Hi, we want to add a small ball-shaped underwater inspection ROV with an auxiliary camera to our range. Our customers build tank-inspection trailers and fish-farm workboats, and they'll put it on their own reel and hand controller. Their crews look at nets, dam gates and drinking-water tanks. Plan on 600 a year.

One person carries it and lowers it by its tether through a 450 mm round manhole with the auxiliary camera fitted, so keep it under 10 kg. It works down to 150 m in fresh or salt water, often silty, at -5 to 40 °C. It should float neutral in fresh water, and the crew must be able to trim it for the sea on deck. It has to make at least 1 m/s, climb and dive, and look ahead, straight up and straight down. A charge should last 6 hours of normal work, which is mostly looking around with short runs. If it snags, they haul it back on the tether with up to 250 N.

The tether ends in a thimble 30 mm wide with a 10 mm eye, plus a straight 6-pin plug with an M12 x 1 ring, up to 18 mm across. It carries RS485, analogue video and a switch line. Operators want depth and heading on screen. Give them two fixing points at the front for light tools, 5 N each. Fishing line and silt will get into the drives, so a crew must be able to clean them on deck with hand tools and dive again without worrying about a leak. The auxiliary camera has to come off with its cable attached. It all travels in vans on bad roads, so nothing inside may swing about.

## Design

**1. What the dive asks of the vehicle**

At 150 m the sea presses with 1.5 MPa. On a hull of 250 mm diameter that is about 74 kN on each end. I set the proof test at 19 bar, 1.25 times the working pressure. The other cases are 250 N rearward on the tether, 85 N on a handle (the vehicle's weight), and silt at every gap that moves under water.

**2. Two thrusters and a hull that points itself**

Climbing and diving could come from a third, vertical thruster. Its duct would cut through the middle of the ball, where camera and batteries belong, and its motor alone adds 340 g. I use two horizontal thrusters instead and pitch the whole hull. Inside, a pendulum with batteries and brass weights hangs on a cross shaft, and a motor turns the hull against it. The travel is 95° each way, so the thrust can point straight up or down.

For the view, a dome at the nose would show only what lies ahead of it. A clear tube round the middle lets a camera swing through 270°. The hull is therefore two metal shells with an acrylic tube clamped between them.

**3. Window and shells at 15 bar**

- **Window:** 249 mm outside, 10 mm wall, 68 mm wide. Hoop stress is 2 × 1.5 × 124.5² / (124.5² - 114.5²) = 19 MPa. A 5 mm wall would see 38 MPa, too much for acrylic under lasting load.
- **Shells:** aluminium A356 with a 4.5 mm wall. One casting, turned over, serves both sides, so 600 vehicles use 1,200 alike and a die is justified. Draft is 2°.
- **Seals:** 3 mm cord in grooves 2.3 mm deep, squeezed 23%.
- **Ties:** depth closes the hull, so four M4 screws only hold it shut at the surface. Cell gas vents at 0.5 bar: 0.05 MPa × 44,100 mm² / 4 = 550 N a screw.

**4. One shaft as pivot and prop**

The shells' flat cheeks would bend too far on their own. The 12 mm shaft of 7075 is 0.2 mm shorter than the distance between its seats. Under pressure the cheeks close that play and lean on it with an estimated 10 kN. At its 4 mm cross holes that gives 10,000 / 65 mm² = 154 MPa, and it would buckle only at about 34 kN. With the prop I estimate 175 MPa in the shells at proof pressure, against 210 MPa. A single shell must therefore never be proof-tested.

**5. Turning the hull and the camera**

- **Pitch:** the pendulum can resist with 0.88 N m at most. The gear motor gives 0.7 N m, and 60:17 teeth raise that to 2.3 N m after losses, at 55°/s. A knock could strip the acetal wheel, so it sits in a slip clutch set to 3.5 N m, above the drive's 3 N m peak.
- **Camera:** arm, camera and lamp need under 0.1 N m. The servo drive is rated at 0.45 N m through equal gears of 36 teeth. A rubber boot on the lens, 1.4 mm from the window, keeps out most of the lamp's reflection.

**6. Thrust without a turning seal**

An ordinary lip seal holds well under 1 bar, and a face seal in silt becomes the part that leaks. I drive through a closed wall instead. A dry motor turns a ring magnet inside an acetal cup, and a second ring magnet outside carries the propeller. The cup's wall is 2 mm: 2 × 1.5 × 13² / (13² - 11²) = 11 MPa.

The magnets stand 4.5 mm apart and slip at an estimated 0.5 N m, against the motor's 0.1 N m rated and 0.2 N m peak. Each propeller should give about 15 N. The wet rotor runs in PEEK bushes on stainless steel. It pumps water through notches finer than the gaps round it, so what gets in can leave.

The cup has four screws of its own. Four longer ones hold cover and guard, so the crew can reach the wet rotor while the hull stays sealed.

**7. What people and tethers pull on**

- **Tether bracket:** a stainless band with a 35 mm gap takes the thimble on a pin with an 8 mm sleeve. The weakest section is the foot of each side plate, at its screw line: 125 N × 13.25 mm / 12 mm³ = 138 MPa, against about 205 MPa yield.
- **Rails:** they carry the handles and, on their front flaps, the two tool points.
- **Auxiliary camera:** it sits on a spring-steel upright that gives under a knock. One hand-turned stud holds it, and a side slot lets its cable out. Further down, a releasable tie holds the cable to a small mount bonded to the shell, since glue on the cable itself would have to be cut.

**8. Power, and wires across the pitch joint**

Six iron-phosphate cells hold 19.2 V × 3.8 Ah = 73 Wh. The joint turns less than a full turn, so slack spirals of wire round the shaft replace slip rings.

**Making**

- Shells: gravity die cast, T6, machined, impregnated, coated.
- Window: turned from tube, polished, annealed.
- Guards, propellers, lens boot, grips: moulded.
- Shaft, motor mounts, rotors, cups, covers, auxiliary camera body: turned, then drilled or milled.
- Gears: turned and hobbed.
- Frame plates, rails, camera arm, bracket: laser cut and bent; the bracket is welded.
- Pendulum weights: cast brass, because a compass rides nearby.
- Bought: motors, servo, magnets, plain bushes, battery packs, camera modules, floodlight, depth and heading sensor, subsea connectors, seals, screws.

**Assembly and service**

1. Build each thruster into its shell, with ports, vents and stop.
2. Set the clutch on the shaft. Build up both frame plates, join them round shaft and camera arm, and add the board.
3. Plug in and seat the first shell, lower the window over the pendulum, plug in the second shell, close and draw the ties evenly.
4. Fit rails, handles, bracket and auxiliary camera.
5. Trim the closed hull in a tank, proof-test it, and lock the pendulum.

**Check against the brief**

- 450 mm manhole: met; nose down, with the auxiliary camera on, it passes a circle of about 370 mm.
- Under 10 kg: met, 8.5 kg.
- 150 m: to be tested. The pod's nose and the metal behind the shaft boss are thick and may hold small voids, hence impregnation and a leak test.
- Neutral in fresh water: to be tested; steel plates in the pods set the trim. The sea asks about 205 g more, which four spare ballast plates supply on the same screws.
- -5 to 40 °C: to be tested. Disc springs keep the plastic guards clamped as they shrink.
- Salt, silt, drinking water: to be tested. Zinc anodes guard the shells; bush wear in silt and approval of the wetted materials are open.
- 1 m/s: to be tested. Drag is about ½ × 1,000 × 1² × 0.07 × 0.7 = 25 N, against 30 N of thrust. The 5 N left must also drag the tether, whose resistance has to be worked out.
- Climb and dive: to be tested. The hull pitches 95° each way, but drag must stay within the pendulum's 0.88 N m. With the thrust straight up or down only 5° is left for lean, 0.88 × sin 5° = 0.08 N m. Beyond that the thrust slants, but at 30° of lean, 0.44 N m, it still points 65° up or down, and sin 65° = 91% of it drives the hull that way. The lean in a climb and a dive, and the speed that it leaves, have to be measured.
- Ahead, up and down: met, but straight up only with the hull pitched nose up; with the hull level, the auxiliary camera stands in that view. The four tie screws cross the window and show as dark bars at some angles.
- 6 hours: missed with cold or aged cells. New cells give 73 Wh / 12 W mean = 6.1 h, so no reserve; to be tested. At full speed the thrusters alone take 127 W, so it lasts under 35 minutes. Cold or aged cells give about a fifth less, 73 × 0.8 / 12 = 4.9 h, and aged cells in cold water lose both fifths: before release the packs must grow to 12 × 6 / (0.8 × 0.8) = 113 Wh, and their room, weight and effect on the pendulum have to be worked out. The model still lacks these larger packs.
- 250 N haul: met for a pull straight to the rear, 138 MPa at the weakest section; a pull from the side is to be tested.
- Thimble and plug: met; 35 mm gap, 8 mm sleeve in the 10 mm eye, and an 18 mm plug passes 1.9 mm under the band. Its six pins carry RS485, video and the switch line.
- Depth and heading: depth is measured on the band and can go up by RS485, but the buyer's controller must show it, still to be agreed; heading is to be tested, since the pitch motor lies about 120 mm away and the thrusters' magnets about 190 mm.
- Tool points, 5 N: strength met, about 4 MPa in the rail's bend against 160 MPa yield. Balance missed if the tools weigh that in water: 2 × 5 N × 0.085 m = 0.85 N m with the hull level, nearly all of the pendulum's 0.88, and 2 × 5 N × 0.145 m = 1.45 N m with the nose 54° down, well over it. Such tools need floats, not yet drawn.
- Cleaning on deck: met; four screws and the propeller nut free each rotor, still in its guard, with the hull closed. To part the two, a 2 mm pin is driven out.
- Auxiliary camera off with its cable: met; stud, slot, tie and plug come free by hand.
- Transport: met for the pendulum, but the two lock screws hold only with the hull pitched to its stop. The camera arm is held only by its unpowered servo: to be tested; if it slips, the arm needs a catch of its own.
- 600 a year: met by the processes chosen; 1,200 shells are about 24 a week from one die.

The main trade-off is the pendulum's 0.88 N m. Drag at full speed, or a tether that pulls up or down, swings it far off plumb, and no brake holds it. It stays open: 0.88 / 0.169 = 5.2 N up or down at the tether pin uses it all up, so a heavier pendulum or a pin nearer the shaft must be worked out before release.

design.py (build123d, millimetres) builds the pieces and their assembly, and ends with product, the parts list, where each made piece names the folder of its shop programs. Its other words: bodies: what moves as one, the first standing still; joins: how the copies of a body hold; joints: a tree, each at 0 in the pose drawn; after: joints that move first; lifted: off the floor for this move; stops: copies that meet at the end of a range; couples: gears, screws, belts and cables; order: each copy with the way it comes from, and how far; show: about six seconds of the product at work; yearly: how many are made in a year; spec: the ratings, loads, sizes and flows of such a product; drives: what moves each axis; balances: it walks, flies, swims or balances; harnesses: wires and cables with their ends, holds and runs, cut to length. Part 1 of 3:

FILE: design.py
"""Spherical underwater inspection ROV with an auxiliary camera.

The nose points to -y and the port side to +x. Two equal shells clamp a window tube. On the shaft
between them hangs a pendulum, against which the hull pitches; two thrusters drive and steer.
"""
import functools
import math

from build123d import *


# Hull, from its centre
# Only the closed hull is proof-tested, at 1.25 x its rated depth: the centre shaft props its cheeks, at 175 MPa of 210.
# A single shell has no prop. It is tried for leaks under vacuum, at 20 MPa.
DEPTH_M, PROOF_BAR, LEAK_TEST_BAR = 150, 19, 1
HULL_R = 125
RIM_X = 34  # the face that the window bears on
KNUCKLE_X, KNUCKLE_R, CROWN_R, CHEEK_X = 37, 30, 250, 82
WALL = 4.5
DRAFT = 2
BLEND = 6
EDGE_BREAK = 0.3  # on the machined edges that a hand meets
LIP_IN_R, LIP_R, LIP_H = 112.2, 114.2, 2.5  # centres the window
WINDOW_R, WINDOW_IN_R = 124.5, 114.5
MAIN_SEAL_FREE, MAIN_SEAL_BORE, MAIN_SEAL_CORD = 233, 237, 3  # stretched, the ring clings to its groove's inner wall
MAIN_GROOVE_IN_R, MAIN_GROOVE_W, MAIN_GROOVE_DEPTH = MAIN_SEAL_BORE / 2, 4.1, 2.3
LUG_X, LUG_Y, LUG_Z = 52, 66, 127
TIE_Y, TIE_Z, TIE_SEAT_X, TIE_POCKET_AF, TIE_POCKET_R = 57.5, 114.5, 47, 7.2, 0.75
RAIL_X, RAIL_SCREW_Y, RAIL_THREAD_DEPTH = 43, 52, 12.5
POD_R, POD_NOSE_Y, POD_FACE_Y, POD_TAPER, POD_SWEEP = 27, -85, -21, 4, 15
POD_BORE, POD_LEAD_IN, POD_END_WALL, POD_SEAT_D = 38, 1.6, 14, 55
THRUSTER_X = 122
COLLAR_R, COLLAR_BORE, COLLAR_Y0, COLLAR_Y1, COLLAR_TAPER = 40.5, 72, 70, 102, 3.5
ROOT_CORE_X, ROOT_CORE_Z = 96, 37.5
CHANNEL_X, CHANNEL_Y, CHANNEL_Z, CHANNEL_BLEND = 83.5, 22, 13, 5  # wire channel to the ports
BACK_PAD_X, BACK_PAD_Y, BACK_PAD_Z, BACK_SCREW_Z, BACK_THREAD_DEPTH = 54, 128, 41, 30, 11
PORT_PAD_X, PORT_PAD_Y, PORT_PAD_Z0, PORT_PAD_Z1 = 81, 116.5, -40, 13
PORT_X, PORT_ZS, PORT_THREAD, PORT_SEAT_Y, PORT_SEAT_D = 70.5, (-28, 0), 12, 115.5, 18
WET_PLUG_EXIT = (9, 0, 26)  # where the cable leaves an angled plug, from its port's seat
LOCK_X, LOCK_BORE, LOCK_BORE_DEPTH, LOCK_TRAVEL, LOCK_BITE, LOCK_POINT_D, LOCK_POINT_L = 44, 10, 10, 5, 3, 4, 1.3  # transport screws
VENT_Z, VENT_THREAD, VENT_D, ANODE_D, ANODE_T, ANODE_THREAD_DEPTH = -15, 8, 13, 13, 6, 9  # beside them, a vent and an anode
BOSS_X, BOSS_D, BOSS_BORE_DEPTH, BOSS_SLOT_W, BOSS_SLOT_DEPTH, BOSS_LEAD_IN = 58, 24, 14, 4.1, 6, 1
STOP_R, STOP_BOSS_X, STOP_BOSS_D, STOP_THREAD_DEPTH = 100, 53, 14, 11  # to starboard the weight passes 3 from this boss
TRIM_X, TRIM_LEDGE_Y, TRIM_R, TRIM_T, TRIM_THREAD_DEPTH = 97, -100.2, 23.5, 3, 12.5  # plates on a ledge in the pod's nose
TRIM_SCREWS = [(-104, z) for z in (-4.5, 4.5)]
TRIM_PLATES = (8, 5)  # port and starboard: the difference offsets the pendulum's board and servo
TIE_SPOTS = [(y, z) for z in (TIE_Z, -TIE_Z) for y in (-TIE_Y, TIE_Y)]

# Rails, handles and ballast
SHEET, BEND_R = 2, 2
RAIL_W, RAIL_WING_X, RAIL_TAIL_X, RAIL_FLAP = 20, 71, 58, 9
FITTING_X, FITTING_DROP, FITTING_D, FITTING_L, FITTING_BORE = 62, 9.5, 12, 15, 7
# As drawn it is trimmed for fresh water. Sea water asks 205 g more: four more ballast plates of 51 g (wet) go with it, one for each keel
# and one to lie under each handle, so that the balance stays. The same screws then keep 6 of their 10 mm of thread.
BALLAST_L, BALLAST_W, BALLAST_T, BALLAST_SINK_D, KEEL_PLATES = 120, 16, 4, 9.2, 2
HANDLE_T, HANDLE_W, HANDLE_R, HANDLE_ANGLE, HANDLE_LEG, HANDLE_TOE = 2, 12, 50, 50, 8, 7
GRIP_W, GRIP_T, GRIP_LEG = 16, 8, 5  # a flat oval, with 22 free under its crown
CENTRE_Z = LUG_Z + SHEET + KEEL_PLATES * BALLAST_T

# Auxiliary camera: z along its axis, from its rear face
BRIDGE_X, BRIDGE_Y0, BRIDGE_Y1, BRIDGE_R, UPRIGHT_W, UPRIGHT_H, UPRIGHT_JOG = 51, 50, 59, 8, 22, 15, 4  # wide bends for spring strip
AUX_TILT, AUX_RISE, AUX_STUD_UP = 20, 42, 8
AUX_D, AUX_CAP_T, AUX_SHOULDER, AUX_L, AUX_NOSE_D, AUX_BEZEL_T = 56, 8, 27, 55, 33, 2.5
AUX_BORE, AUX_FLOOR, AUX_LENS_BORE, AUX_LENS_END, AUX_APERTURE = 36, 24, 19.5, 49, 12
AUX_SCREW_R, AUX_SCREW_SEAT, AUX_SCALLOP_D, BEZEL_SCREW_R = 23, 30.5, 6.5, 13
AUX_SIDE_ANGLES, AUX_SIDE_D, AUX_SIDE_DEPTH, BEZEL_BORE, STUD_D, STUD_L = (20, 75, 200, 255), 3.5, 4, 16, 11, 33
AUX_SPIGOT_END, AUX_SEAL_Z, AUX_STUD_DEPTH, AUX_THREAD_DEPTH, PENETRATOR_D = 16, 11.5, 12, 8, 12
AUX_ROLL = -90  # the module stands the same way up as the main camera
CABLE_SLOT_W, UPRIGHT_LOBE_X, UPRIGHT_LOBE_R = 5, 5, 13  # behind the camera
GLASS_D, GLASS_T = 20, 3
GLASS_GROOVE_IN_R, GLASS_GROOVE_W, GLASS_GROOVE_DEPTH = 7.5, 2.1, 1.15

# Tether bracket and sensor
BRACKET_X, BRACKET_Z, BRACKET_TOP_Y, BRACKET_T = 58, 40, 165, 1.5
BAND_Y0, BAND_W, BAND_GAP, BAND_X, BAND_T = 148, 28, 35, 61, 1.2
BAND_R = BAND_GAP / 2 + BAND_T
SENSOR_D, SENSOR_L, SENSOR_X, SENSOR_Y, ANCHOR_Y = 30, 48, 24, 128, 7
STRAP_T, STRAP_W, STRAP_HOLE_X, STRAP_Y = 1.5, 12, 25, -7

# Thruster: z rearward along its axis, from the pod's face
THRUSTER_D, THRUSTER_SCREW_R, THRUSTER_THREAD_DEPTH = 53, 23, 10
MOUNT_T, MOUNT_SPIGOT, MOUNT_BORE, MOUNT_FLOOR, MOUNT_LEAD_IN = 3.5, 6, 32, -3, 2
SEAL_DEPTH, SEAL_W, MOUNT_SEAL_Z, BARRIER_SEAL_Z = 1.5, 2.8, -3.3, -0.1  # grooves for 2 mm cord
MOTOR_D, MOTOR_L, MOTOR_CAP_D, MOTOR_CAP_L, MOTOR_BOSS, MOTOR_SHAFT, MOTOR_SHAFT_L = 35, 71, 30, 5, 13, 4, 20
MOTOR_SCREWS, MOTOR_SCREW_R, MOTOR_SINK_D = 3, 13, 5.7
MAGNET_Z, MAGNET_L, MAGNET_T = 9.5, 16, 3
INNER_ROTOR_D, INNER_ROTOR_COLLAR, INNER_ROTOR_Z, INNER_ROTOR_RECESS, ROTOR_SCREW_Z = 14.9, 17, 1, 11.2, 5.5
BARRIER_BORE, BARRIER_D, BARRIER_Z, BARRIER_FLOOR, BARRIER_END, BARRIER_FLANGE = 22, 26, -2.7, 26.5, 29.5, 6.5
BARRIER_BOSS_D, BARRIER_BOSS_Z, STEM_D, STEM_L = 10, 19.5, 5, 6.5
BARRIER_PILOT = BARRIER_FLANGE + 1.5
# Mount and barrier close the hull and have four screws of their own. At 0.6 N m each clamps the mount with 1 kN, through a steel sleeve.
BARRIER_SCREW_R, BARRIER_SCREW_START, BARRIER_SLEEVE_D, BARRIER_HOLE_D, HEAD_POCKET_D, HEAD_POCKET_DEPTH = 22.2, 30, 4.5, 4.6, 6.2, 2
THRUST_D, THRUST_T, THRUST_PLAY = 12, 1.5, 0.3  # steel faces for the thrust ahead and astern
ROTOR_FLOOR = BARRIER_END + THRUST_T + THRUST_PLAY + 1
OUTER_ROTOR_BORE, OUTER_ROTOR_D, ROTOR_BACK, ROTOR_HUB_D, ROTOR_END, ROTOR_PIN_Z = 34.1, 37.5, 35, 15, 52, 45
CAN_BORE, CAN_SEAT_D, CAN_FLANGE, CAN_END = 28.2, 30, 1, 28
OUTER_MAGNET_Z, OUTER_MAGNET_L, OUTER_MAGNET_T = MAGNET_Z + CAN_FLANGE, MAGNET_L - 2 * CAN_FLANGE, 2  # the coupling slips at about 0.5 N m
COVER_BORE, COVER_END, GUARD_FLANGE, GUARD_SPIGOT = 39.5, 38.5, 42, 2
# The wet rotor pumps water from the notches ahead of the cover to those behind it. Both are finer than its gaps, which are 1 or more.
NOTCHES, NOTCH_START, INLET_W, INLET_DEPTH, INLET_R, OUTLET_W, OUTLET_DEPTH = 12, 15, 1.5, 0.5, 18, 2.5, 0.8
PUMP_HOLE_D, PUMP_HOLE_Z = 2, 30.3
# Cover and guard shrink and creep under their long screws, so three disc springs lie under each head.
# Half a turn past touch gives 85 N a screw, 60 at -5 C and 105 at 40 C: under 6 MPa below the washer.
GUARD_WASHER_D, GUARD_WASHER_T, GUARD_DISCS, GUARD_DISC_T, GUARD_DISC_FREE, GUARD_SQUEEZE = 6, 0.5, 3, 0.3, 0.45, 0.25
GUARD_SPRING_H = GUARD_DISCS * GUARD_DISC_FREE - GUARD_SQUEEZE
CONE_R, CONE_END, TAIL_R, TAIL_SEAT, TAIL_END, GUARD_WALL = 19.5, 66, 9, 91, 97, 2.25
RING_Z0, RING_Z1, RING_IN_R, RING_R, RIB_OFFSET, RIB_T = 91, 100, 33.6, 35.8, 5.5, 3
RIB_NOTCH_X, RIB_NOTCH_Z = 22, 70
RIB_BLEND, CONE_BLEND = 1.2, 1.5  # half a wall and more, so that no inside corner is a notch
RIB_END_R = 32  # the mould parts inside the ribs' blends at the ring
TAIL_BUSH_D = 8  # reamed H7: pressed in, the bush keeps 0.06 to 0.11 of play
PROP_SHAFT_D, JOURNAL_D, PROP_PIN_Z, PROP_PIN_L = 8, 6, 101.5, 10
SHAFT_SHOULDER = TAIL_SEAT - 1 - THRUST_PLAY - THRUST_T
PROP_Z, PROP_HUB_L, PROP_HUB_D, PROP_PITCH, BLADES, BLADE_START = 100, 18, 13, 36, 3, 15  # about 15 N for 0.1 N m, at 4,500 rpm and 1.3 m/s
BLADE_ROWS = [(5, 9, 2.6), (14, 12, 2.4), (24, 17, 2), (33, 16, 1.8)]  # radius, chord, thickness

# Pendulum: x down, y rearward, z along the centre shaft to port
SHAFT_D, SHAFT_END_PLAY, SHAFT_PIN_Z, SHAFT_COLLAR_THREAD = 12, 0.2, 61.5, 5
SHAFT_HALF = BOSS_X + BOSS_BORE_DEPTH - SHAFT_END_PLAY / 2
FRAME_Z, FRAME_T, FRAME_R, BUSH_D = 19, 3, 105, 14  # the bushes' flanges lie outside and bear on clutch hub and shaft collar
FRAME_OUT = FRAME_Z + FRAME_T
PITCH_STOP, BUFFER_D, BUFFER_BORE = 95, 12, 8
SPACER_D, SPACER_PILOT_D, SPACER_PILOT_L, SPACER_SINK_D, SPACER_THREAD_DEPTH, SPACER_SPOTS = 12, 7, 2.5, 7.6, 12, [(-8, 80), (26, 84)]
WIRE_HOLE_D, WIRE_HOLE = 18, (9, 78)  # the port side's plugs pass one by one
MODULE, BACKLASH = 1, 0.1
PITCH_WHEEL_TEETH, PITCH_PINION_TEETH, TILT_TEETH = 60, 17, 36
PITCH_CENTRES = MODULE * (PITCH_WHEEL_TEETH + PITCH_PINION_TEETH) / 2
PITCH_GEAR_Z0, PITCH_GEAR_Z1, PITCH_HUB_Z, HUB_D, PINION_HUB_D = 26.5, 34.5, 38, 24, 14
# The pitch wheel is clamped on a pinned hub. The nuts are set until it slips at 3.5 N m (530 N), over the drive's peak of 3, and then jammed.
# In a collision the teeth then bear 35 MPa and the gearbox 1 N m.
CLUTCH_D, CLUTCH_SEAT_D, CLUTCH_THREAD, CLUTCH_PITCH, CLUTCH_FLATS, CLUTCH_END, CLUTCH_PLATE_T = 42, 22, 20, 1, 17, 45.5, 1.5
CLUTCH_SPRING_D, CLUTCH_SPRING_T, CLUTCH_SPRING_FREE, CLUTCH_SQUEEZE, CLUTCH_NUT_AF, CLUTCH_NUT_T, CLUTCH_PIN_L = 40, 1, 2.3, 0.3, 24, 3, 20
CLUTCH_SHOULDER, CLUTCH_PIN_Z, CLUTCH_SPRING_Z = PITCH_GEAR_Z1 - 0.5, (PITCH_GEAR_Z0 + PITCH_GEAR_Z1) / 2, PITCH_GEAR_Z1 + CLUTCH_PLATE_T
CLUTCH_THREAD_Z, CLUTCH_NUT_Z = CLUTCH_SPRING_Z + 1.5, CLUTCH_SPRING_Z + CLUTCH_SPRING_FREE - CLUTCH_SQUEEZE
SHAFT_PINS = (-SHAFT_PIN_Z, CLUTCH_PIN_Z, SHAFT_PIN_Z)
GEARBOX_D, GEARBOX_OFFSET, GEARBOX_SCREW_R, GEAR_MOTOR_L = 37, 7, 15.5, 70.3
TILT_GEAR_Z0, TILT_GEAR_Z1, TILT_HUB_D, ARM_SCREW_R = -17.8, -11.8, 17, 12.5
TILT_BORE, TILT_PINION_BORE, TILT_PINION_WEB = 12.1, 5.8, 2
SERVO_ANGLE, SERVO_SPACER, SERVO_BOSS_D, SERVO_SPLINE_D, SERVO_SPLINE_TOP, SERVO_EAR_T = 28, 8, 13, 5.9, 15.4, 2.5
SERVO_Z = -FRAME_OUT - SERVO_SPACER - SERVO_EAR_T
SERVO_EARS = [(x, y) for x in (-34.85, 14.65) for y in (-5, 5)]
ARM_REACH, ARM_HOLE_D, LIGHT_OFFSET, LIGHT_SCREW_R, CAMERA_SCREW_R, CAMERA_SPACER = 80, 8.5, -26, 4.5, 12.5, 5
LENS_D, LENS_END = 15, 25  # lens and lamp stand close to the window, so that what it mirrors falls outside the field of view
BOOT_GRIP, BOOT_WALL, BOOT_THROAT, BOOT_MOUTH, BOOT_LIP_D, BOOT_REACH = 7, 1.8, 12, 20, 32, 2.7
BOOT_RIM = 2  # the lip falls back from mouth to rim with the window's curve
PACK_ANGLE, PACK_R0, PACK_L, CELL_D, PACK_TIE_RS, TIE_W, TIE_T = -50, 33, 67, 26.6, (48, 76), 4.8, 1.2
WEIGHT_R0, WEIGHT_T, WEIGHT_ANGLE, WEIGHT_SPAN, WEIGHT_SCREW_R, WEIGHT_SCREW_ANGLE = 89, 28, 15, 48, 97, 11
LOCK_HOLE_D, LOCK_HOLE_DEPTH, LOCK_SINK_D = 4.5, 6, 9
LOCK_OFFSET = (LOCK_SINK_D - LOCK_POINT_D) / 2 + LOCK_POINT_L - LOCK_BITE  # the countersink lies off the screw, whose point bears on one flank
PITCH_LOCKED = PITCH_STOP + 0.5  # the points draw the frame the last degree to its stop and wedge it into the buffer
SHELF_TOP, SHELF_Z, SHELF_Y0, SHELF_Y1, TAB_Y0, LOOP_Y, EDGING_T = 31, 59, -90, 56, 36, 46, 1
BOARD_L, BOARD_W, BOARD_T, BOARD_POST, BOARD_X = SHELF_Y1 - SHELF_Y0, 42, 1.6, 6, -38
BOARD_Y = (SHELF_Y0 + SHELF_Y1) / 2
BOARD_HOLE_D, BOARD_HOLES = 3.2, [(7, -67), (-16.5, -13), (7, 67), (-16.5, -67)]
LEAD_SLOT_Y, LEAD_SLOT_L = -14, 22  # leads from below come up through shelf and board
VOLTS, BRIDGES_Y = 19.2, 32  # under the thruster bridges a pad leads their heat into the shelf
SOCKETS = {  # family, and the nets from pin 1 on
    "J1": ("XT30", ("GND", "MID")),  # starboard pack
    "J2": ("XT30", ("MID", "BAT")),  # port pack
    "J3": ("VH", ("PORT_B", "PORT_A")),  # port thruster
    "J4": ("VH", ("STBD_B", "STBD_A", "GND", "CHARGE")),  # starboard thruster and charge port
    "J5": ("PH", ("PITCH_A", "PITCH_B", "GND", "+5V", "ENC_A", "ENC_B")),  # pitch motor
    "J6": ("PH", ("SERVO", "+5V", "GND")),  # tilt servo
    "J7": ("PH", ("+12V", "GND", "MAIN_VIDEO", "+12V", "LIGHT")),  # camera arm
    "J8": ("PHD", ("+5V_OUT", "GND", "SDA", "SCL", "RS485_A", "RS485_B", "WAKE", "GND", "VIDEO", "GND")),  # depth sensor and tether
    "J9": ("PHD", ("+12V_OUT", "GND", "AUX_VIDEO", "", "", "", "LEAK", "GND")),  # auxiliary camera and leak probe
    "J10": ("PH", ("STBD_NTC", "GND")),  # the packs' thermistors
    "J11": ("PH", ("PORT_NTC", "GND")),
}

SLOT_W, SLOT_DEPTH = 1.5, 1.4  # for a screwdriver

# Metric coarse threads: pitch and clearance hole
PITCHES = {2.5: 0.45, 3: 0.5, 4: 0.7, 5: 0.8, 6: 1, 8: 1.25}
CLEAR = {2.5: 2.9, 3: 3.4, 4: 4.5, 5: 5.5, 6: 6.6, 8: 8.5}
REARWARD = Rot(-90, 0, 0)
THRUSTER = Pos(THRUSTER_X, POD_FACE_Y, 0) * REARWARD
PORTS = [Pos(PORT_X, PORT_SEAT_Y, z) * REARWARD for z in PORT_ZS]
BARRIER_SCREWS = PolarLocations(BARRIER_SCREW_R, 4, BARRIER_SCREW_START).locations
LOCK, VENT, ANODE = [Pos(LOCK_X, BACK_PAD_Y, z) * REARWARD for z in (0, VENT_Z, -VENT_Z)]
BASE = (Align.CENTER, Align.CENTER, Align.MIN)
TOP = (Align.CENTER, Align.CENTER, Align.MAX)


def sin(angle):
    return math.sin(math.radians(angle))


def cos(angle):
    return math.cos(math.radians(angle))


def tan(angle):
    return math.tan(math.radians(angle))


def polar(r, angle, centre=(0, 0)):
    return (centre[0] + r * cos(angle), centre[1] + r * sin(angle))


def outline(*corners):
    """A face in XY through corners (x, y) or (x, y, corner radius)."""
    with BuildSketch() as sketch:
        turn = sum(a[0] * b[1] - a[1] * b[0] for a, b in zip(corners, corners[1:] + corners[:1]))
        Polygon(*[c[:2] for c in (corners if turn > 0 else corners[::-1])], align=None)
        for corner in corners:
            if len(corner) > 2:
                fillet(sketch.vertices().sort_by_distance((*corner[:2], 0))[0], corner[2])
    return sketch.sketch


def half_section(*corners):
    """Half the section of a turned piece, through corners (diameter, z) or (diameter, z, chamfer)."""
    spots, points = [Vector(c[0] / 2, c[1]) for c in corners], []
    for k, (corner, spot) in enumerate(zip(corners, spots)):
        beside = (spots[k - 1], spots[(k + 1) % len(spots)])
        points += [spot + (b - spot).normalized() * corner[2] for b in beside] if len(corner) > 2 else [spot]
    return Plane.XZ * outline(*[(p.X, p.Y) for p in points])


def strip(start, heading, t, *legs):
    """The edge view of bent sheet, along its middle: a leg is a length, or a bend (angle to the left, inside radius)."""
    at, faces = Location((*start, 0), heading), []
    for leg in legs:
        if isinstance(leg, tuple):
            r = math.copysign(leg[1] + t / 2, leg[0])
            axis = Axis((0, r, 0), (0, 0, r))
            faces.append(at * Face.revolve(Edge.make_line((0, -t / 2), (0, t / 2)), abs(leg[0]), axis))
            at = at * Pos(0, r) * Rot(0, 0, leg[0]) * Pos(0, -r)
        else:
            faces.append(at * Pos(leg / 2, 0) * Face.make_rect(leg, t))
            at = at * Pos(leg, 0)
    return Sketch() + [f if f.normal_at().Z > 0 else -f for f in faces]


def ahead(y):
    """The XZ plane at y; it extrudes toward the nose."""
    return Plane.XZ.offset(-y)


# ---------------------------------------------------------------- hull

def dome(inset, x0):
    """The dished end of a shell, from x0 outward; with an inset, the room in it."""
    knuckle = (KNUCKLE_X, HULL_R - KNUCKLE_R)
    meet = math.degrees(math.asin(knuckle[1] / (CROWN_R - KNUCKLE_R)))
    crown_x = KNUCKLE_X - (CROWN_R - KNUCKLE_R) * cos(meet)
    cheek = (CHEEK_X - inset, math.sqrt((CROWN_R - inset) ** 2 - (CHEEK_X - inset - crown_x) ** 2))
    start, tangent = (polar(KNUCKLE_R - inset, angle, knuckle) for angle in (90 - DRAFT, meet))
    with BuildPart() as part:
        with BuildSketch() as section:
            with BuildLine():
                Polyline(cheek, (cheek[0], 0), (x0, 0), (x0, start[1] + (start[0] - x0) * tan(DRAFT)), start)
                RadiusArc(start, tangent, KNUCKLE_R - inset)
                RadiusArc(tangent, cheek, CROWN_R - inset)
            make_face()
            if inset:  # the rim is as thick as the window
                Polygon((x0, 0), (HULL_R, 0), *[(x, LIP_IN_R - (x - RIM_X) * tan(DRAFT)) for x in (HULL_R, x0)], align=None, mode=Mode.INTERSECT)
                fillet(section.vertices().sort_by_distance((LUG_X + BLEND, LIP_IN_R, 0))[0], BLEND)
            fillet(section.vertices().sort_by_distance((*cheek, 0))[0], 60)
        revolve(axis=Axis.X)
    return part.part


def wing(r, taper, x0):
    """Front view of a pod or collar: round about the thruster's axis, and thicker toward the hull."""
    tx, tz = polar(r, 90 - taper, (THRUSTER_X, 0))
    root = tz + (tx - x0) * tan(taper)
    with BuildSketch() as sketch:
        with BuildLine():
            Polyline((tx, tz), (x0, root), (x0, -root), (tx, -tz))
            ThreePointArc((tx, -tz), (THRUSTER_X + r, 0), (tx, tz))
        make_face()
    return sketch.sketch


def pod(r, x0, y1):
    """The motor pod, from its round nose back to y1."""
    section = ahead(POD_NOSE_Y) * wing(r, POD_TAPER, x0)
    with BuildPart() as part:
        extrude(section, y1 - POD_NOSE_Y, dir=(0, 1, 0))
        revolve(section.face().split(Plane.XY), Axis((0, POD_NOSE_Y, 0), (1, 0, 0)), 180)
    return part.part


def pad(x0, x1, y0, y1, z0, z1, r, edge=0):
    """A block with draft that stands on x0 and has these sizes at x1."""
    grow = (x1 - x0) * tan(DRAFT)
    with BuildPart() as part:
        with BuildSketch(Plane.YZ.offset(x0)):
            with Locations(((y0 + y1) / 2, (z0 + z1) / 2)):
                RectangleRounded(y1 - y0 + 2 * grow, z1 - z0 + 2 * grow, r + grow)
        extrude(amount=x1 - x0, taper=DRAFT)
        if edge:
            fillet(part.faces().sort_by(Axis.X)[-1].edges(), edge)
    return part.part


@functools.cache
def shell_skin(x0=RIM_X):
    """The outside of a shell as cast, from x0 outward."""
    tip = THRUSTER_X + COLLAR_R + 1
    with BuildPart() as motor_pod:
        add(pod(POD_R, LUG_X - 2, 10))
        root = CHEEK_X - 2  # the rear face sweeps into the cheek
        plan = outline((RIM_X, -HULL_R), (tip, -HULL_R), (tip, POD_FACE_Y + 0.5), (root, POD_FACE_Y + 2, POD_SWEEP), (root, 5), (RIM_X, 5))
        extrude(plan, COLLAR_R, both=True, mode=Mode.INTERSECT)
    with BuildPart() as collar:
        extrude(ahead(HULL_R) * wing(COLLAR_R, COLLAR_TAPER, KNUCKLE_X + BLEND), HULL_R, dir=(0, -1, 0))
        lean = [(x, (THRUSTER_X - x) * tan(DRAFT)) for x in (RIM_X, tip)]
        plan = outline(*[(x, COLLAR_Y0 - d) for x, d in lean], *[(x, COLLAR_Y1 + d) for x, d in lean[::-1]])
        extrude(plan, HULL_R, both=True, mode=Mode.INTERSECT)
        fillet([e for e in collar.edges() if e.center().X > LUG_X and e.bounding_box().size.Y < 10], 1.5)
    with BuildPart() as bevel:  # no chamfer mill reaches the edge of the pod's face through the collar, so it is cast broken
        start = ahead(POD_FACE_Y - EDGE_BREAK - 1)
        with Locations(start), Locations((THRUSTER_X - 8, 0)):
            Box(2 * POD_R, 2 * COLLAR_R, 4, align=(Align.MIN, Align.CENTER, Align.MAX))
        extrude(start * wing(POD_R + 1, POD_TAPER, CHEEK_X), -5, taper=45, mode=Mode.SUBTRACT)
    with BuildPart() as skin:
        add(dome(0, x0))
        for limb in (collar, motor_pod):
            add(limb.part)
            fillet(skin.edges(Select.NEW), BLEND)
        add(pad(LUG_X, CHANNEL_X, CHANNEL_Y, COLLAR_Y0 + BLEND, -CHANNEL_Z, CHANNEL_Z, 4, edge=3))
        fillet(skin.edges(Select.NEW), CHANNEL_BLEND)
        add(bevel.part, mode=Mode.SUBTRACT)
        lug_y = LUG_Y - (LUG_X - RIM_X) * tan(DRAFT)
        add(pad(x0, LUG_X, -lug_y, lug_y, -LUG_Z - 1, LUG_Z + 1, 1))
        add(pad(x0, BACK_PAD_X, COLLAR_Y1, BACK_PAD_Y + 1, -BACK_PAD_Z, BACK_PAD_Z, 2))
        add(pad(x0, PORT_PAD_X, COLLAR_Y0 + BLEND, PORT_PAD_Y, PORT_PAD_Z0, PORT_PAD_Z1, 2))
    return skin.part


def core_way(inset=0):
    """What the die's core can reach, as it draws out through the rim."""
    r, length = LIP_IN_R - 0.5 - inset + RIM_X * tan(DRAFT), THRUSTER_X + COLLAR_R
    with BuildPart() as core:
        with Locations(Plane.YZ):
            Cone(r, r - length * tan(DRAFT), length, align=BASE)
    return core.part


@functools.cache
def shell_room(stock=0):
    """The dry room in a shell, with the pod's and the collar root's, less the bosses"""
    end, tip = POD_FACE_Y - POD_END_WALL, THRUSTER_X + POD_R
    with BuildPart() as end_wall:  # thick only in the ring that takes the thruster's screws
        extrude(outline((tip, end), (CHEEK_X, end + 2), (CHEEK_X, 0), (tip, 0)), COLLAR_R, both=True)
        with BuildSketch(Plane.XZ):
            with Locations((tip, 0)):
                SlotCenterToCenter(2 * POD_R, POD_SEAT_D)
        extrude(amount=-end, mode=Mode.INTERSECT)
        extrude(outline((tip, POD_FACE_Y - WALL), (RIM_X, POD_FACE_Y - 1), (RIM_X, 0), (tip, 0)), COLLAR_R, both=True)
    with BuildPart() as collar_root:  # cored out above and below the collar's bore
        add(pad(RIM_X, ROOT_CORE_X, COLLAR_Y0 + 3.5, COLLAR_Y1 - 3.5, -ROOT_CORE_Z, ROOT_CORE_Z, 4))
        with Locations(THRUSTER):
            Cylinder(COLLAR_R, 2 * HULL_R, align=BASE, mode=Mode.SUBTRACT)
        fillet([e for e in collar_root.edges() if e.bounding_box().min.X > LUG_X], 2)
    with BuildPart() as room:
        add(pod(POD_R - WALL, LUG_X + 2, POD_FACE_Y))
        add(end_wall.part, mode=Mode.SUBTRACT)
        ledge = outline((TRIM_X, -HULL_R), (TRIM_X, TRIM_LEDGE_Y), (tip, TRIM_LEDGE_Y + 1), (tip, -HULL_R))
        extrude(ledge, COLLAR_R, both=True, mode=Mode.SUBTRACT)
        add(collar_root.part)
        add(pad(RIM_X, PORT_PAD_X - WALL + 1, COLLAR_Y0 + 10, PORT_PAD_Y - 11, PORT_PAD_Z0 + WALL, PORT_PAD_Z1 - WALL, 4, edge=3))
        add(pad(RIM_X, CHANNEL_X - WALL, CHANNEL_Y + WALL, COLLAR_Y0 + 15, WALL - CHANNEL_Z, CHANNEL_Z - WALL, 4, edge=2))
        add(core_way(), mode=Mode.INTERSECT)
        add(dome(WALL, RIM_X - 10))
        with Locations(Plane.YZ.offset(BOSS_X - stock)):
            Cone(BOSS_D / 2, BOSS_D / 2 + 1, CHEEK_X - BOSS_X + stock, align=BASE, mode=Mode.SUBTRACT)
        fillet(room.edges(Select.NEW), BLEND)
        with BuildSketch(Plane.YZ.offset(STOP_BOSS_X)):
            with Locations((0, STOP_R + 10)):
                SlotCenterToCenter(20, STOP_BOSS_D, rotation=90)
        extrude(amount=20, taper=-DRAFT, mode=Mode.SUBTRACT)
    return room.part


@functools.cache
def faced_skin():
    """The outside with its rim, both lugs and the back pad faced, and the outlines of these faces."""
    with BuildPart() as skin:
        add(shell_skin())
        Box(4 * HULL_R, 2 * BACK_PAD_Y, 2 * LUG_Z, mode=Mode.INTERSECT)
    seats = {"-X": (Axis.X, 0), "+Z": (Axis.Z, -1), "-Z": (Axis.Z, 0), "+Y": (Axis.Y, -1)}
    return skin.part, {side: skin.faces().filter_by(axis).sort_by(axis)[k].outer_wire() for side, (axis, k) in seats.items()}


def make_shell():
    """One casting serves both sides: it is turned over for starboard."""
    skin, seats = faced_skin()
    with BuildPart() as shell:
        add(skin)
        chamfer([shell.edges().sort_by_distance(edge @ 0.5)[0] for seat in seats.values() for edge in seat.edges()], EDGE_BREAK)
        revolve(Rot(0, 90, 0) * half_section((0, RIM_X - LIP_H), (2 * LIP_R, RIM_X - LIP_H), (2 * LIP_R, RIM_X), (0, RIM_X)), Axis.X)
        add(shell_room(), mode=Mode.SUBTRACT)
        with BuildSketch(Plane.YZ.offset(RIM_X)):
            Circle(MAIN_GROOVE_IN_R + MAIN_GROOVE_W)
            Circle(MAIN_GROOVE_IN_R, mode=Mode.SUBTRACT)
        extrude(amount=MAIN_GROOVE_DEPTH, mode=Mode.SUBTRACT)
        with BuildSketch(Plane.YZ.offset(TIE_SEAT_X)) as pockets:
            with Locations(*TIE_SPOTS):
                RegularPolygon(TIE_POCKET_AF / 2, 6, major_radius=False, rotation=30)
            fillet(pockets.vertices(), TIE_POCKET_R)
        extrude(amount=LUG_X - TIE_SEAT_X, mode=Mode.SUBTRACT)
        chamfer([e for e in shell.edges().filter_by_position(Axis.X, LUG_X - 0.01, LUG_X + 0.01)
                 if min(math.dist((e.center().Y, e.center().Z), at) for at in TIE_SPOTS) < 0.6 * TIE_POCKET_AF], EDGE_BREAK)
        with Locations(Plane.YZ.offset(TIE_SEAT_X)), Locations(*TIE_SPOTS):
            Hole(CLEAR[4] / 2, TIE_SEAT_X - RIM_X)
        with Locations(Plane.YZ.offset(BOSS_X)):  # seat and key slot of the centre shaft
            Cylinder(SHAFT_D / 2, BOSS_BORE_DEPTH, align=BASE, mode=Mode.SUBTRACT)
            Cone(SHAFT_D / 2 + BOSS_LEAD_IN, SHAFT_D / 2, BOSS_LEAD_IN, align=BASE, mode=Mode.SUBTRACT)
            Box(BOSS_D + 4, BOSS_SLOT_W, BOSS_SLOT_DEPTH, align=BASE, mode=Mode.SUBTRACT)
        mouth = BOSS_SLOT_W / 2 + BOSS_LEAD_IN
        extrude(Plane.XZ * outline((BOSS_X, -mouth), (BOSS_X + mouth, 0), (BOSS_X, mouth)), BOSS_D / 2 + 2, both=True, mode=Mode.SUBTRACT)
        with Locations(Plane.YZ.offset(TRIM_X)), Locations(*TRIM_SCREWS):
            Cylinder(2, TRIM_THREAD_DEPTH, align=BASE, mode=Mode.SUBTRACT)
        with Locations(Plane.YZ.offset(STOP_BOSS_X)), Locations((0, STOP_R)):
            Cylinder(3, STOP_THREAD_DEPTH, align=BASE, mode=Mode.SUBTRACT)
        with Locations(Rot(0, 0, 0), Rot(180, 0, 0)), Locations(*[(RAIL_X, y, LUG_Z) for y in (-RAIL_SCREW_Y, RAIL_SCREW_Y)]):
            Cylinder(2, RAIL_THREAD_DEPTH, align=TOP, mode=Mode.SUBTRACT)
        with Locations(THRUSTER):
            Cylinder(POD_BORE / 2, POD_END_WALL + 1, align=TOP, mode=Mode.SUBTRACT)
            Cone(POD_BORE / 2, POD_BORE / 2 + POD_LEAD_IN * tan(30), POD_LEAD_IN, align=TOP, mode=Mode.SUBTRACT)
            Cylinder(POD_SEAT_D / 2, 5, align=BASE, mode=Mode.SUBTRACT)
            with PolarLocations(THRUSTER_SCREW_R, 4):
                Cylinder(1.5, THRUSTER_THREAD_DEPTH, align=TOP, mode=Mode.SUBTRACT)
            with Locations(*BARRIER_SCREWS):
                Cylinder(1.5, THRUSTER_THREAD_DEPTH, align=TOP, mode=Mode.SUBTRACT)
            with Locations((0, 0, RING_Z0 - 5)):
                Cylinder(COLLAR_BORE / 2, COLLAR_Y1 - COLLAR_Y0 + 10, align=BASE, mode=Mode.SUBTRACT)
        chamfer(shell.edges(Select.NEW).filter_by(GeomType.ELLIPSE), EDGE_BREAK)
        with Locations(*PORTS):
            Cylinder(PORT_THREAD / 2, 20, align=TOP, mode=Mode.SUBTRACT)
            Cylinder(PORT_SEAT_D / 2, 10, align=BASE, mode=Mode.SUBTRACT)
        with Locations(LOCK):
            Cylinder(LOCK_BORE / 2, LOCK_BORE_DEPTH, align=TOP, mode=Mode.SUBTRACT)
            Cone(LOCK_BORE / 2, LOCK_BORE / 2 + tan(30), 1, align=TOP, mode=Mode.SUBTRACT)
            Cylinder(3, 20, align=TOP, mode=Mode.SUBTRACT)
            with GridLocations(0, 2 * BACK_SCREW_Z, 1, 2):
                Cylinder(2.5, BACK_THREAD_DEPTH, align=TOP, mode=Mode.SUBTRACT)
        with Locations(VENT):
            Cylinder(VENT_THREAD / 2, 20, align=TOP, mode=Mode.SUBTRACT)
        with Locations(ANODE):
            Cylinder(2, ANODE_THREAD_DEPTH, align=TOP, mode=Mode.SUBTRACT)
    return shell.part


def make_trim_weight():
    """Stacked in the pod's nose, these plates balance collars and tether bracket; their number is settled in the test tank"""
    with BuildPart() as weight:
        with BuildSketch() as plate:
            with Locations((POD_NOSE_Y, 0)):
                Circle(TRIM_R)
                Rectangle(TRIM_R, 2 * TRIM_R, align=(Align.MIN, Align.CENTER), mode=Mode.SUBTRACT)
            fillet(plate.vertices().group_by(Axis.X)[-1], 2)
            with Locations(*TRIM_SCREWS):
                Circle(CLEAR[4] / 2, mode=Mode.SUBTRACT)
        extrude(amount=TRIM_T)
    return weight.part


def make_window():
    with BuildPart() as window:
        revolve(half_section(*[(2 * r, z, 0.5) for r, z in ((WINDOW_IN_R, -RIM_X), (WINDOW_R, -RIM_X), (WINDOW_R, RIM_X), (WINDOW_IN_R, RIM_X))]), Axis.Z)
    return window.part


def make_transport_screw():
    """Its head carries an O-ring and stays sealed in its bore over the whole travel"""
    head, tip = LOCK_BORE - 0.1, FRAME_R + LOCK_TRAVEL - LOCK_BITE - BACK_PAD_Y
    with BuildPart() as screw:
        revolve(half_section((0, 0), (head, 0, 0.3), (head, -2), (7.6, -2), (7.6, -4), (head, -4), (head, LOCK_TRAVEL - LOCK_BORE_DEPTH, 0.3),
                             (4.6, LOCK_TRAVEL - LOCK_BORE_DEPTH), (4.6, -6.5), (6, -6.5), (6, tip + 4.5, 0.6),
                             (LOCK_POINT_D, tip + 4.5), (LOCK_POINT_D, tip, LOCK_POINT_L), (0, tip)), Axis.Z)
        Box(LOCK_BORE, SLOT_W, SLOT_DEPTH, align=TOP, mode=Mode.SUBTRACT)
    return screw.part


def make_stop_pin():
    """Set with thread lock. The port frame plate meets its buffer at both ends of the pitch travel"""
    neck, end = STOP_BOSS_X - FRAME_OUT - 2, STOP_BOSS_X - FRAME_Z + 3.5
    with BuildPart() as pin:
        revolve(half_section((0, -8), (6, -8, 0.6), (6, -1.5), (4.6, -1.5), (4.6, 0), (BUFFER_D, 0, 0.3), (BUFFER_D, neck, 0.3),
                             (BUFFER_BORE, neck), (BUFFER_BORE, end - 2), (BUFFER_BORE + 1.5, end - 2), (BUFFER_BORE + 1.5, end, 0.8), (0, end)), Axis.Z)
        with Locations((0, 0, end)):
            Box(BUFFER_D, SLOT_W, SLOT_DEPTH, align=TOP, mode=Mode.SUBTRACT)
    return pin.part


def make_centre_shaft():
    """Under water the shells' cheeks close the end play and bear on it: 10 kN at 150 m"""
    d = SHAFT_D - 0.05  # before hard anodising
    with BuildPart() as shaft:
        revolve(half_section((0, -SHAFT_HALF), (d, -SHAFT_HALF, 0.5), (d, SHAFT_HALF, 0.5), (0, SHAFT_HALF)), Axis.Z)
        with Locations(*[Pos(0, 0, z) * REARWARD for z in SHAFT_PINS]):
            Hole(2)
    return shaft.part


# ---------------------------------------------------------------- rails, handles and tether bracket

def make_port_top_rail():
    x0, x1, flap_y = RIM_X, RIM_X + RAIL_W, LUG_Y + BEND_R
    lobe = FITTING_DROP + RAIL_WING_X - FITTING_X
    with BuildPart() as rail:
        extrude(outline((x0, -LUG_Y), (RAIL_WING_X, -LUG_Y), (RAIL_WING_X, 5 - LUG_Y, 3), (x1, 21 - LUG_Y, 8), (x1, LUG_Y - 14, 8),
                        (RAIL_TAIL_X, LUG_Y - 5, 3), (RAIL_TAIL_X, LUG_Y), (x0, LUG_Y)), SHEET)
        extrude(Plane.YZ.offset(x0) * strip((-LUG_Y, SHEET / 2), 180, SHEET, (90, BEND_R)), RAIL_WING_X - x0)
        extrude(Plane.YZ.offset(x0) * strip((LUG_Y, SHEET / 2), 0, SHEET, (-90, BEND_R), RAIL_FLAP - BEND_R), RAIL_TAIL_X - x0)
        extrude(ahead(-flap_y) * outline((x0, -BEND_R), (x0, -RAIL_FLAP, 2), (LUG_X - 3, -RAIL_FLAP, 3), (FITTING_X - 5, -lobe, 6),
                                         (RAIL_WING_X, -lobe, 8), (RAIL_WING_X, -BEND_R)), SHEET)
        with Locations((RAIL_X, 0, SHEET)), GridLocations(0, 2 * RAIL_SCREW_Y, 1, 2):
            Hole(CLEAR[4] / 2)
        with Locations(ahead(-flap_y)), Locations((FITTING_X, -FITTING_DROP)):
            Hole(CLEAR[6] / 2, SHEET)
    return rail.part


def make_starboard_top_rail():
    with BuildPart() as rail:
        mirror(make_port_top_rail(), Plane.YZ)
    return rail.part


def make_bottom_rail():
    with BuildPart() as rail:
        flap, bend = RAIL_FLAP - BEND_R, (-90, BEND_R)
        extrude(Plane.YZ * strip((-LUG_Y - BEND_R - SHEET / 2, -RAIL_FLAP), 90, SHEET, flap, bend, 2 * LUG_Y, bend, flap), RAIL_X - RIM_X, both=True)
        with GridLocations(0, 2 * RAIL_SCREW_Y, 1, 2):
            Hole(CLEAR[4] / 2)
    return rail.part


def make_ballast_plate():
    with BuildPart() as plate:
        with BuildSketch():
            RectangleRounded(BALLAST_W, BALLAST_L, 4)
        extrude(amount=BALLAST_T)
        with Locations((0, 0, BALLAST_T)), GridLocations(0, 2 * RAIL_SCREW_Y, 1, 2):
            CounterSinkHole(CLEAR[4] / 2, BALLAST_SINK_D / 2, counter_sink_angle=90)
    return plate.part


HANDLE_BEND = BEND_R + HANDLE_T / 2
HANDLE_HEEL = (HANDLE_R + HANDLE_BEND) * sin(HANDLE_ANGLE) + HANDLE_LEG * cos(HANDLE_ANGLE)
HANDLE_CENTRE = HANDLE_T / 2 + HANDLE_BEND - (HANDLE_R + HANDLE_BEND) * cos(HANDLE_ANGLE) + HANDLE_LEG * sin(HANDLE_ANGLE)


def make_handle():
    end = RAIL_SCREW_Y + HANDLE_TOE
    side = [end - HANDLE_HEEL, (HANDLE_ANGLE, BEND_R), HANDLE_LEG]
    with BuildPart() as handle:
        extrude(Plane.YZ * strip((-end, HANDLE_T / 2), 0, HANDLE_T, *side, (-2 * HANDLE_ANGLE, HANDLE_R - HANDLE_T / 2), *side[::-1]), HANDLE_W / 2, both=True)
        fillet(handle.edges().filter_by(Axis.Z), 2)
        with GridLocations(0, 2 * RAIL_SCREW_Y, 1, 2):
            Hole(CLEAR[4] / 2)
    return handle.part


def grip_body():
    ends = [Plane(Pos(0, 0, HANDLE_CENTRE) * Rot(0, 0, turn) * Rot(-HANDLE_ANGLE, 0, 0) * Pos(0, 0, HANDLE_R) * REARWARD) for turn in (0, 180)]
    with BuildPart() as body:
        with BuildSketch(ends[0]):
            SlotOverall(GRIP_W, GRIP_T)
        revolve(axis=Axis((0, 0, HANDLE_CENTRE), (1, 0, 0)), revolution_arc=2 * HANDLE_ANGLE)
        with BuildSketch(*ends):
            SlotOverall(GRIP_W, GRIP_T)
        extrude(amount=GRIP_LEG)
    return body.part


def make_handle_grip():
    with BuildPart() as grip:
        add(grip_body())
        add(make_handle(), mode=Mode.SUBTRACT)
    return grip.part


def make_knurled_fitting():
    """On the front flap of a top rail."""
    with BuildPart() as fitting:
        revolve(half_section((0, -10), (6, -10, 0.6), (6, -1.5), (4.6, -1.5), (4.6, 0), (FITTING_D, 0, 0.5), (FITTING_D, 6), (10, 6), (10, 8),
                             (FITTING_D, 8), (FITTING_D, FITTING_L, 0.8), (FITTING_BORE, FITTING_L, 0.5), (FITTING_BORE, 10), (0, 10)), Axis.Z)
        with Locations((0, 0, FITTING_L)):
            Box(FITTING_D, SLOT_W, SLOT_DEPTH, align=TOP, mode=Mode.SUBTRACT)
    return fitting.part


def make_bracket_side():
    """Its foot is the cover plate that the transport screw backs out against."""
    heel_x, heel_y = BRACKET_X - BEND_R - BRACKET_T, BACK_PAD_Y + BRACKET_T + BEND_R
    notch = BAND_R + 0.1
    upper = [(heel_y, BRACKET_Z), (BRACKET_TOP_Y, BRACKET_Z, 4), (BAND_Y0 + BAND_W - 3, notch + 2), (BAND_Y0 + BAND_W - 3, notch),
             (BAND_Y0, notch), (BAND_Y0 - 1, 25, 2), (heel_y + 7, 25, 2)]
    with BuildPart() as side:
        extrude(strip((RIM_X, BACK_PAD_Y + BRACKET_T / 2), 0, BRACKET_T, heel_x - RIM_X, (90, BEND_R)), BRACKET_Z, both=True)
        extrude(Plane.YZ.offset(BRACKET_X - BRACKET_T) * outline(*upper, *[(c[0], -c[1], *c[2:]) for c in upper[::-1]]), BRACKET_T)
        with Locations(LOCK):
            Hole(3.5, BRACKET_T)
            with GridLocations(0, 2 * BACK_SCREW_Z, 1, 2):
                Hole(CLEAR[5] / 2 + 0.25, BRACKET_T)
        with Locations(VENT, ANODE):
            Hole(VENT_D / 2 + 0.75, BRACKET_T)
        with Locations(Plane.YZ.offset(BRACKET_X)), Locations((BRACKET_TOP_Y - 4, 0)), GridLocations(0, 2 * BACK_SCREW_Z, 1, 2):
            Hole(3.5, BRACKET_T)  # lifting eyes
    return side.part


def make_bracket_band():
    with BuildPart() as band:
        with BuildSketch(Plane.XZ):
            SlotCenterToCenter(2 * BAND_X, 2 * BAND_R)
            SlotCenterToCenter(2 * BAND_X, 2 * (BAND_R - BAND_T), mode=Mode.SUBTRACT)
            with Locations((-BAND_X / 2, -BAND_R)):
                Rectangle(0.2, 4 * BAND_T, mode=Mode.SUBTRACT)  # the welded seam
        extrude(amount=BAND_W / 2, both=True)
        with Locations((0, ANCHOR_Y)):
            Hole(CLEAR[5] / 2)
        with Locations((SENSOR_X, STRAP_Y, BAND_R)), GridLocations(2 * STRAP_HOLE_X, 0, 2, 1):
            Hole(CLEAR[3] / 2, BAND_T)
    return band.part


def make_sensor_strap():
    """It is drawn 0.2 into the sensor's rubber jacket"""
    r = SENSOR_D / 2
    side = [STRAP_HOLE_X + 5 - r - STRAP_T - BEND_R, (90, BEND_R), r - 0.2 - BEND_R - STRAP_T]
    with BuildPart() as strap:
        extrude(Plane.XZ * strip((-STRAP_HOLE_X - 5, STRAP_T / 2), 0, STRAP_T, *side, (-180, r), *side[::-1]), STRAP_W / 2, both=True)
        with GridLocations(2 * STRAP_HOLE_X, 0, 2, 1):
            Hole(CLEAR[3] / 2)
    return strap.part


# ---------------------------------------------------------------- auxiliary camera

UPRIGHT_Y = BRIDGE_Y1 + BRIDGE_R
LEAN = Pos(0, BRIDGE_Y1, SHEET + BRIDGE_R + UPRIGHT_H) * Rot(AUX_TILT, 0, 0) * Pos(0, BRIDGE_R, AUX_RISE) * Rot(90, 0, 0)

def make_camera_bridge():
    """Spring strip that gives under a knock. It spans the rails under the rear handle screws; the camera's back lies on its leaning upright."""
    edge, front = UPRIGHT_W / 2, RAIL_SCREW_Y - 5
    port = [(RIM_X - 8, BRIDGE_Y0, 8), (RIM_X + 2, front, 3), (BRIDGE_X, front, 3), (BRIDGE_X, BRIDGE_Y1 - 0.5, 3)]
    foot = [(UPRIGHT_JOG + side * edge, BRIDGE_Y1 - relief) for side, relief in ((1, 0.5), (1, 0), (-1, 0), (-1, 0.5))]
    z0 = SHEET + BRIDGE_R
    flank = [(UPRIGHT_JOG, z0), (UPRIGHT_JOG, z0 + 0.5), (0, z0 + UPRIGHT_JOG, 4), (0, z0 + UPRIGHT_H)]
    with BuildPart() as bridge:
        extrude(outline(*port, *foot, *[(-c[0], *c[1:]) for c in port[::-1]]), SHEET)
        with Locations((0, RAIL_SCREW_Y)), GridLocations(2 * RAIL_X, 0, 2, 1):
            Hole(CLEAR[4] / 2 + 0.25)
        extrude(Plane.YZ.offset(UPRIGHT_JOG) * strip((BRIDGE_Y1, SHEET / 2), 0, SHEET, (90, BRIDGE_R)), edge, both=True)
        extrude(ahead(UPRIGHT_Y + SHEET) * outline(*[(c[0] + side * edge, *c[1:]) for side in (1, -1) for c in flank[::side]]), SHEET)
        extrude(Plane.YZ * strip((UPRIGHT_Y + SHEET / 2, z0 + UPRIGHT_H), 90, SHEET, (AUX_TILT, BRIDGE_R), AUX_RISE + AUX_STUD_UP), edge, both=True)
        with Locations(LEAN * Pos(0, AUX_STUD_UP)):
            Cylinder(edge, SHEET, align=TOP)
            Hole(CLEAR[5] / 2, SHEET)
        with Locations(LEAN * Pos(0, -AUX_STUD_UP)):
            with Locations((UPRIGHT_LOBE_X, 0)):  # makes up for the slot
                Cylinder(UPRIGHT_LOBE_R, SHEET, align=TOP)
            Hole(PENETRATOR_D / 2 + 0.2, SHEET)  # the penetrator keeps the camera from turning
            with Locations((-edge, 0)):  # its moulded cable passes here
                Box(UPRIGHT_W, CABLE_SLOT_W, SHEET, align=TOP, mode=Mode.SUBTRACT)
    return bridge.part


def make_camera_housing():
    with BuildPart() as housing:
        revolve(half_section((AUX_BORE, AUX_CAP_T, 0.8), (AUX_D, AUX_CAP_T, 0.3), (AUX_D, AUX_SHOULDER), (AUX_NOSE_D, AUX_L), (GLASS_D + 0.2, AUX_L),
                             (GLASS_D + 0.2, AUX_L - GLASS_T), (AUX_APERTURE, AUX_L - GLASS_T), (AUX_APERTURE, AUX_LENS_END), (AUX_LENS_BORE, AUX_LENS_END),
                             (AUX_LENS_BORE, AUX_FLOOR), (AUX_BORE, AUX_FLOOR)), Axis.Z)
        fillet(housing.edges().filter_by(GeomType.CIRCLE).filter_by_position(Axis.Z, AUX_SHOULDER - 0.1, AUX_SHOULDER + 0.1), 10)
        with BuildSketch(Plane.XY.offset(AUX_L - GLASS_T)):
            Circle(GLASS_GROOVE_IN_R + GLASS_GROOVE_W)
            Circle(GLASS_GROOVE_IN_R, mode=Mode.SUBTRACT)
        extrude(amount=-GLASS_GROOVE_DEPTH, mode=Mode.SUBTRACT)
        with Locations((0, 0, AUX_SCREW_SEAT)), PolarLocations(AUX_SCREW_R, 4):
            Hole(CLEAR[3] / 2)
            Cylinder(AUX_SCALLOP_D / 2, AUX_L, align=BASE, mode=Mode.SUBTRACT)
        with Locations((0, 0, AUX_L)), PolarLocations(BEZEL_SCREW_R, 4):
            Cylinder(1.25, AUX_THREAD_DEPTH, align=TOP, mode=Mode.SUBTRACT)
        with Locations((0, 0, AUX_FLOOR)), PolarLocations(CAMERA_SCREW_R, 2, AUX_ROLL):
            Cylinder(1.25, AUX_THREAD_DEPTH, align=BASE, mode=Mode.SUBTRACT)
    return housing.part


def make_camera_cap():
    spigot, root, z = AUX_BORE - 0.1, AUX_BORE - 2 * SEAL_DEPTH, AUX_SEAL_Z
    with BuildPart() as cap:
        revolve(half_section((0, 0), (AUX_D, 0, 1), (AUX_D, AUX_CAP_T, 0.3), (spigot, AUX_CAP_T), (spigot, z - SEAL_W / 2), (root, z - SEAL_W / 2),
                             (root, z + SEAL_W / 2), (spigot, z + SEAL_W / 2), (spigot, AUX_SPIGOT_END, 0.5), (0, AUX_SPIGOT_END)), Axis.Z)
        with PolarLocations(AUX_SCREW_R, 4):
            Hole(1.5)
        with Locations((0, -AUX_STUD_UP)):
            Hole(4)
        with Locations((0, AUX_STUD_UP)):
            Cylinder(2.5, AUX_STUD_DEPTH, align=BASE, mode=Mode.SUBTRACT)
        with Locations(*[Rot(0, 0, a) * Pos(AUX_D / 2, 0, AUX_CAP_T / 2) * Rot(0, 90, 0) for a in AUX_SIDE_ANGLES]):
            Cylinder(AUX_SIDE_D / 2, AUX_SIDE_DEPTH, align=TOP, mode=Mode.SUBTRACT)  # for a pin spanner
    return cap.part


def make_camera_bezel():
    with BuildPart() as bezel:
        revolve(half_section((BEZEL_BORE, 0), (AUX_NOSE_D, 0), (AUX_NOSE_D, AUX_BEZEL_T, 0.8), (BEZEL_BORE, AUX_BEZEL_T, 1.5)), Axis.Z)
        with PolarLocations(BEZEL_SCREW_R, 4):
            Hole(CLEAR[2.5] / 2)
    return bezel.part


def make_camera_clamp_stud():
    """It draws the cap against the upright."""
    with BuildPart() as stud:
        revolve(half_section((0, -12), (5, -12, 0.6), (5, -1.5), (3.8, -1.5), (3.8, 0), (STUD_D, 0, 0.3), (STUD_D, STUD_L, 1), (0, STUD_L)), Axis.Z)
        with Locations((0, 0, STUD_L)):
            Box(STUD_D, SLOT_W, SLOT_DEPTH, align=TOP, mode=Mode.SUBTRACT)
    return stud.part


# ---------------------------------------------------------------- thrusters

def make_motor_mount():
    spigot, root, z, mouth = POD_BORE - 0.08, POD_BORE - 2 * SEAL_DEPTH, MOUNT_SEAL_Z, MOUNT_BORE + 2 * MOUNT_LEAD_IN * tan(20)
    with BuildPart() as mount:
        revolve(half_section((MOTOR_BOSS, -MOUNT_SPIGOT, 0.3), (spigot, -MOUNT_SPIGOT, 0.5), (spigot, z - SEAL_W / 2), (root, z - SEAL_W / 2), (root, z + SEAL_W / 2),
                             (spigot, z + SEAL_W / 2), (spigot, 0), (THRUSTER_D, 0, 0.3), (THRUSTER_D, MOUNT_T, 0.3), (mouth, MOUNT_T),
                             (MOUNT_BORE, MOUNT_T - MOUNT_LEAD_IN), (MOUNT_BORE, MOUNT_FLOOR), (MOTOR_BOSS, MOUNT_FLOOR)), Axis.Z)
        with PolarLocations(THRUSTER_SCREW_R, 4):
            Hole(CLEAR[3] / 2)
        with Locations(*BARRIER_SCREWS):
            Hole(CLEAR[3] / 2)
        with Locations((0, 0, MOUNT_FLOOR)), PolarLocations(MOTOR_SCREW_R, MOTOR_SCREWS):
            CounterSinkHole(CLEAR[2.5] / 2, MOTOR_SINK_D / 2, counter_sink_angle=90)
    return mount.part


def make_inner_rotor():
    """Its blind bore stops on the end of the motor's shaft, and the ring magnet stops on its collar."""
    end, floor, recess = MAGNET_Z + MAGNET_L, MOTOR_SHAFT_L - MOUNT_SPIGOT, BARRIER_BOSS_Z - 1
    with BuildPart() as rotor:
        revolve(half_section((0, floor), (MOTOR_SHAFT, floor), (MOTOR_SHAFT, INNER_ROTOR_Z, 0.3), (INNER_ROTOR_COLLAR, INNER_ROTOR_Z, 0.3), (INNER_ROTOR_COLLAR, MAGNET_Z),
                             (INNER_ROTOR_D, MAGNET_Z), (INNER_ROTOR_D, end, 0.5), (INNER_ROTOR_RECESS, end), (INNER_ROTOR_RECESS, recess), (0, recess)), Axis.Z)
        with Locations(Pos(0, 0, ROTOR_SCREW_Z) * REARWARD):
            Cylinder(1.5, INNER_ROTOR_COLLAR, align=BASE, mode=Mode.SUBTRACT)
    return rotor.part


def make_barrier():
    """The cup between the dry and the wet rotor. Nothing runs on it: a blind boss in its end carries the journal pin."""
    spigot, root, z, pilot = MOUNT_BORE - 0.1, MOUNT_BORE - 2 * SEAL_DEPTH, BARRIER_SEAL_Z, COVER_BORE - 0.1
    seat = BARRIER_END - STEM_L - 0.5
    with BuildPart() as barrier:
        revolve(half_section((0, BARRIER_BOSS_Z), (BARRIER_BOSS_D, BARRIER_BOSS_Z), (BARRIER_BOSS_D, BARRIER_FLOOR), (BARRIER_BORE, BARRIER_FLOOR),
                             (BARRIER_BORE, BARRIER_Z, 0.5), (spigot, BARRIER_Z, 0.4), (spigot, z - SEAL_W / 2),
                             (root, z - SEAL_W / 2), (root, z + SEAL_W / 2), (spigot, z + SEAL_W / 2), (spigot, MOUNT_T), (THRUSTER_D, MOUNT_T),
                             (THRUSTER_D, BARRIER_FLANGE), (pilot, BARRIER_FLANGE), (pilot, BARRIER_PILOT, 0.4), (BARRIER_D, BARRIER_PILOT),
                             (BARRIER_D, BARRIER_END, 0.6), (STEM_D, BARRIER_END, 0.4), (STEM_D, seat), (0, seat)), Axis.Z)
        with PolarLocations(THRUSTER_SCREW_R, 4):
            Hole(CLEAR[3] / 2)
        with Locations((0, 0, BARRIER_PILOT)), Locations(*BARRIER_SCREWS):
            CounterBoreHole(BARRIER_HOLE_D / 2, HEAD_POCKET_D / 2, BARRIER_PILOT - BARRIER_FLANGE, BARRIER_PILOT)
        with BuildSketch(Plane.XY.offset(MOUNT_T)):
            with PolarLocations(THRUSTER_D / 2, NOTCHES, NOTCH_START):
                SlotCenterToCenter(THRUSTER_D - 2 * INLET_R, INLET_W)
        extrude(amount=INLET_DEPTH, mode=Mode.SUBTRACT)
        with PolarLocations(INLET_R, NOTCHES, NOTCH_START):
            Hole(INLET_W / 2)
    return barrier.part


def make_journal_pin():
    """Its knurled stem is pressed into the barrier. The wet rotor runs on its journal, and its collar takes the thrust ahead."""
    stem, journal, face = STEM_D + 0.06, JOURNAL_D - 0.04, BARRIER_END + THRUST_T
    with BuildPart() as pin:
        revolve(half_section((0, BARRIER_END - STEM_L), (stem, BARRIER_END - STEM_L, 0.5), (stem, BARRIER_END), (THRUST_D, BARRIER_END, 0.2),
                             (THRUST_D, face, 0.2), (journal, face), (journal, face + 6.5, 0.5), (0, face + 6.5)), Axis.Z)
    return pin.part


PUMP_HOLES = [Rot(0, 0, a) * Pos(OUTER_ROTOR_D / 2, 0, PUMP_HOLE_Z) * Rot(0, 90, 0) for a in (0, 180)]
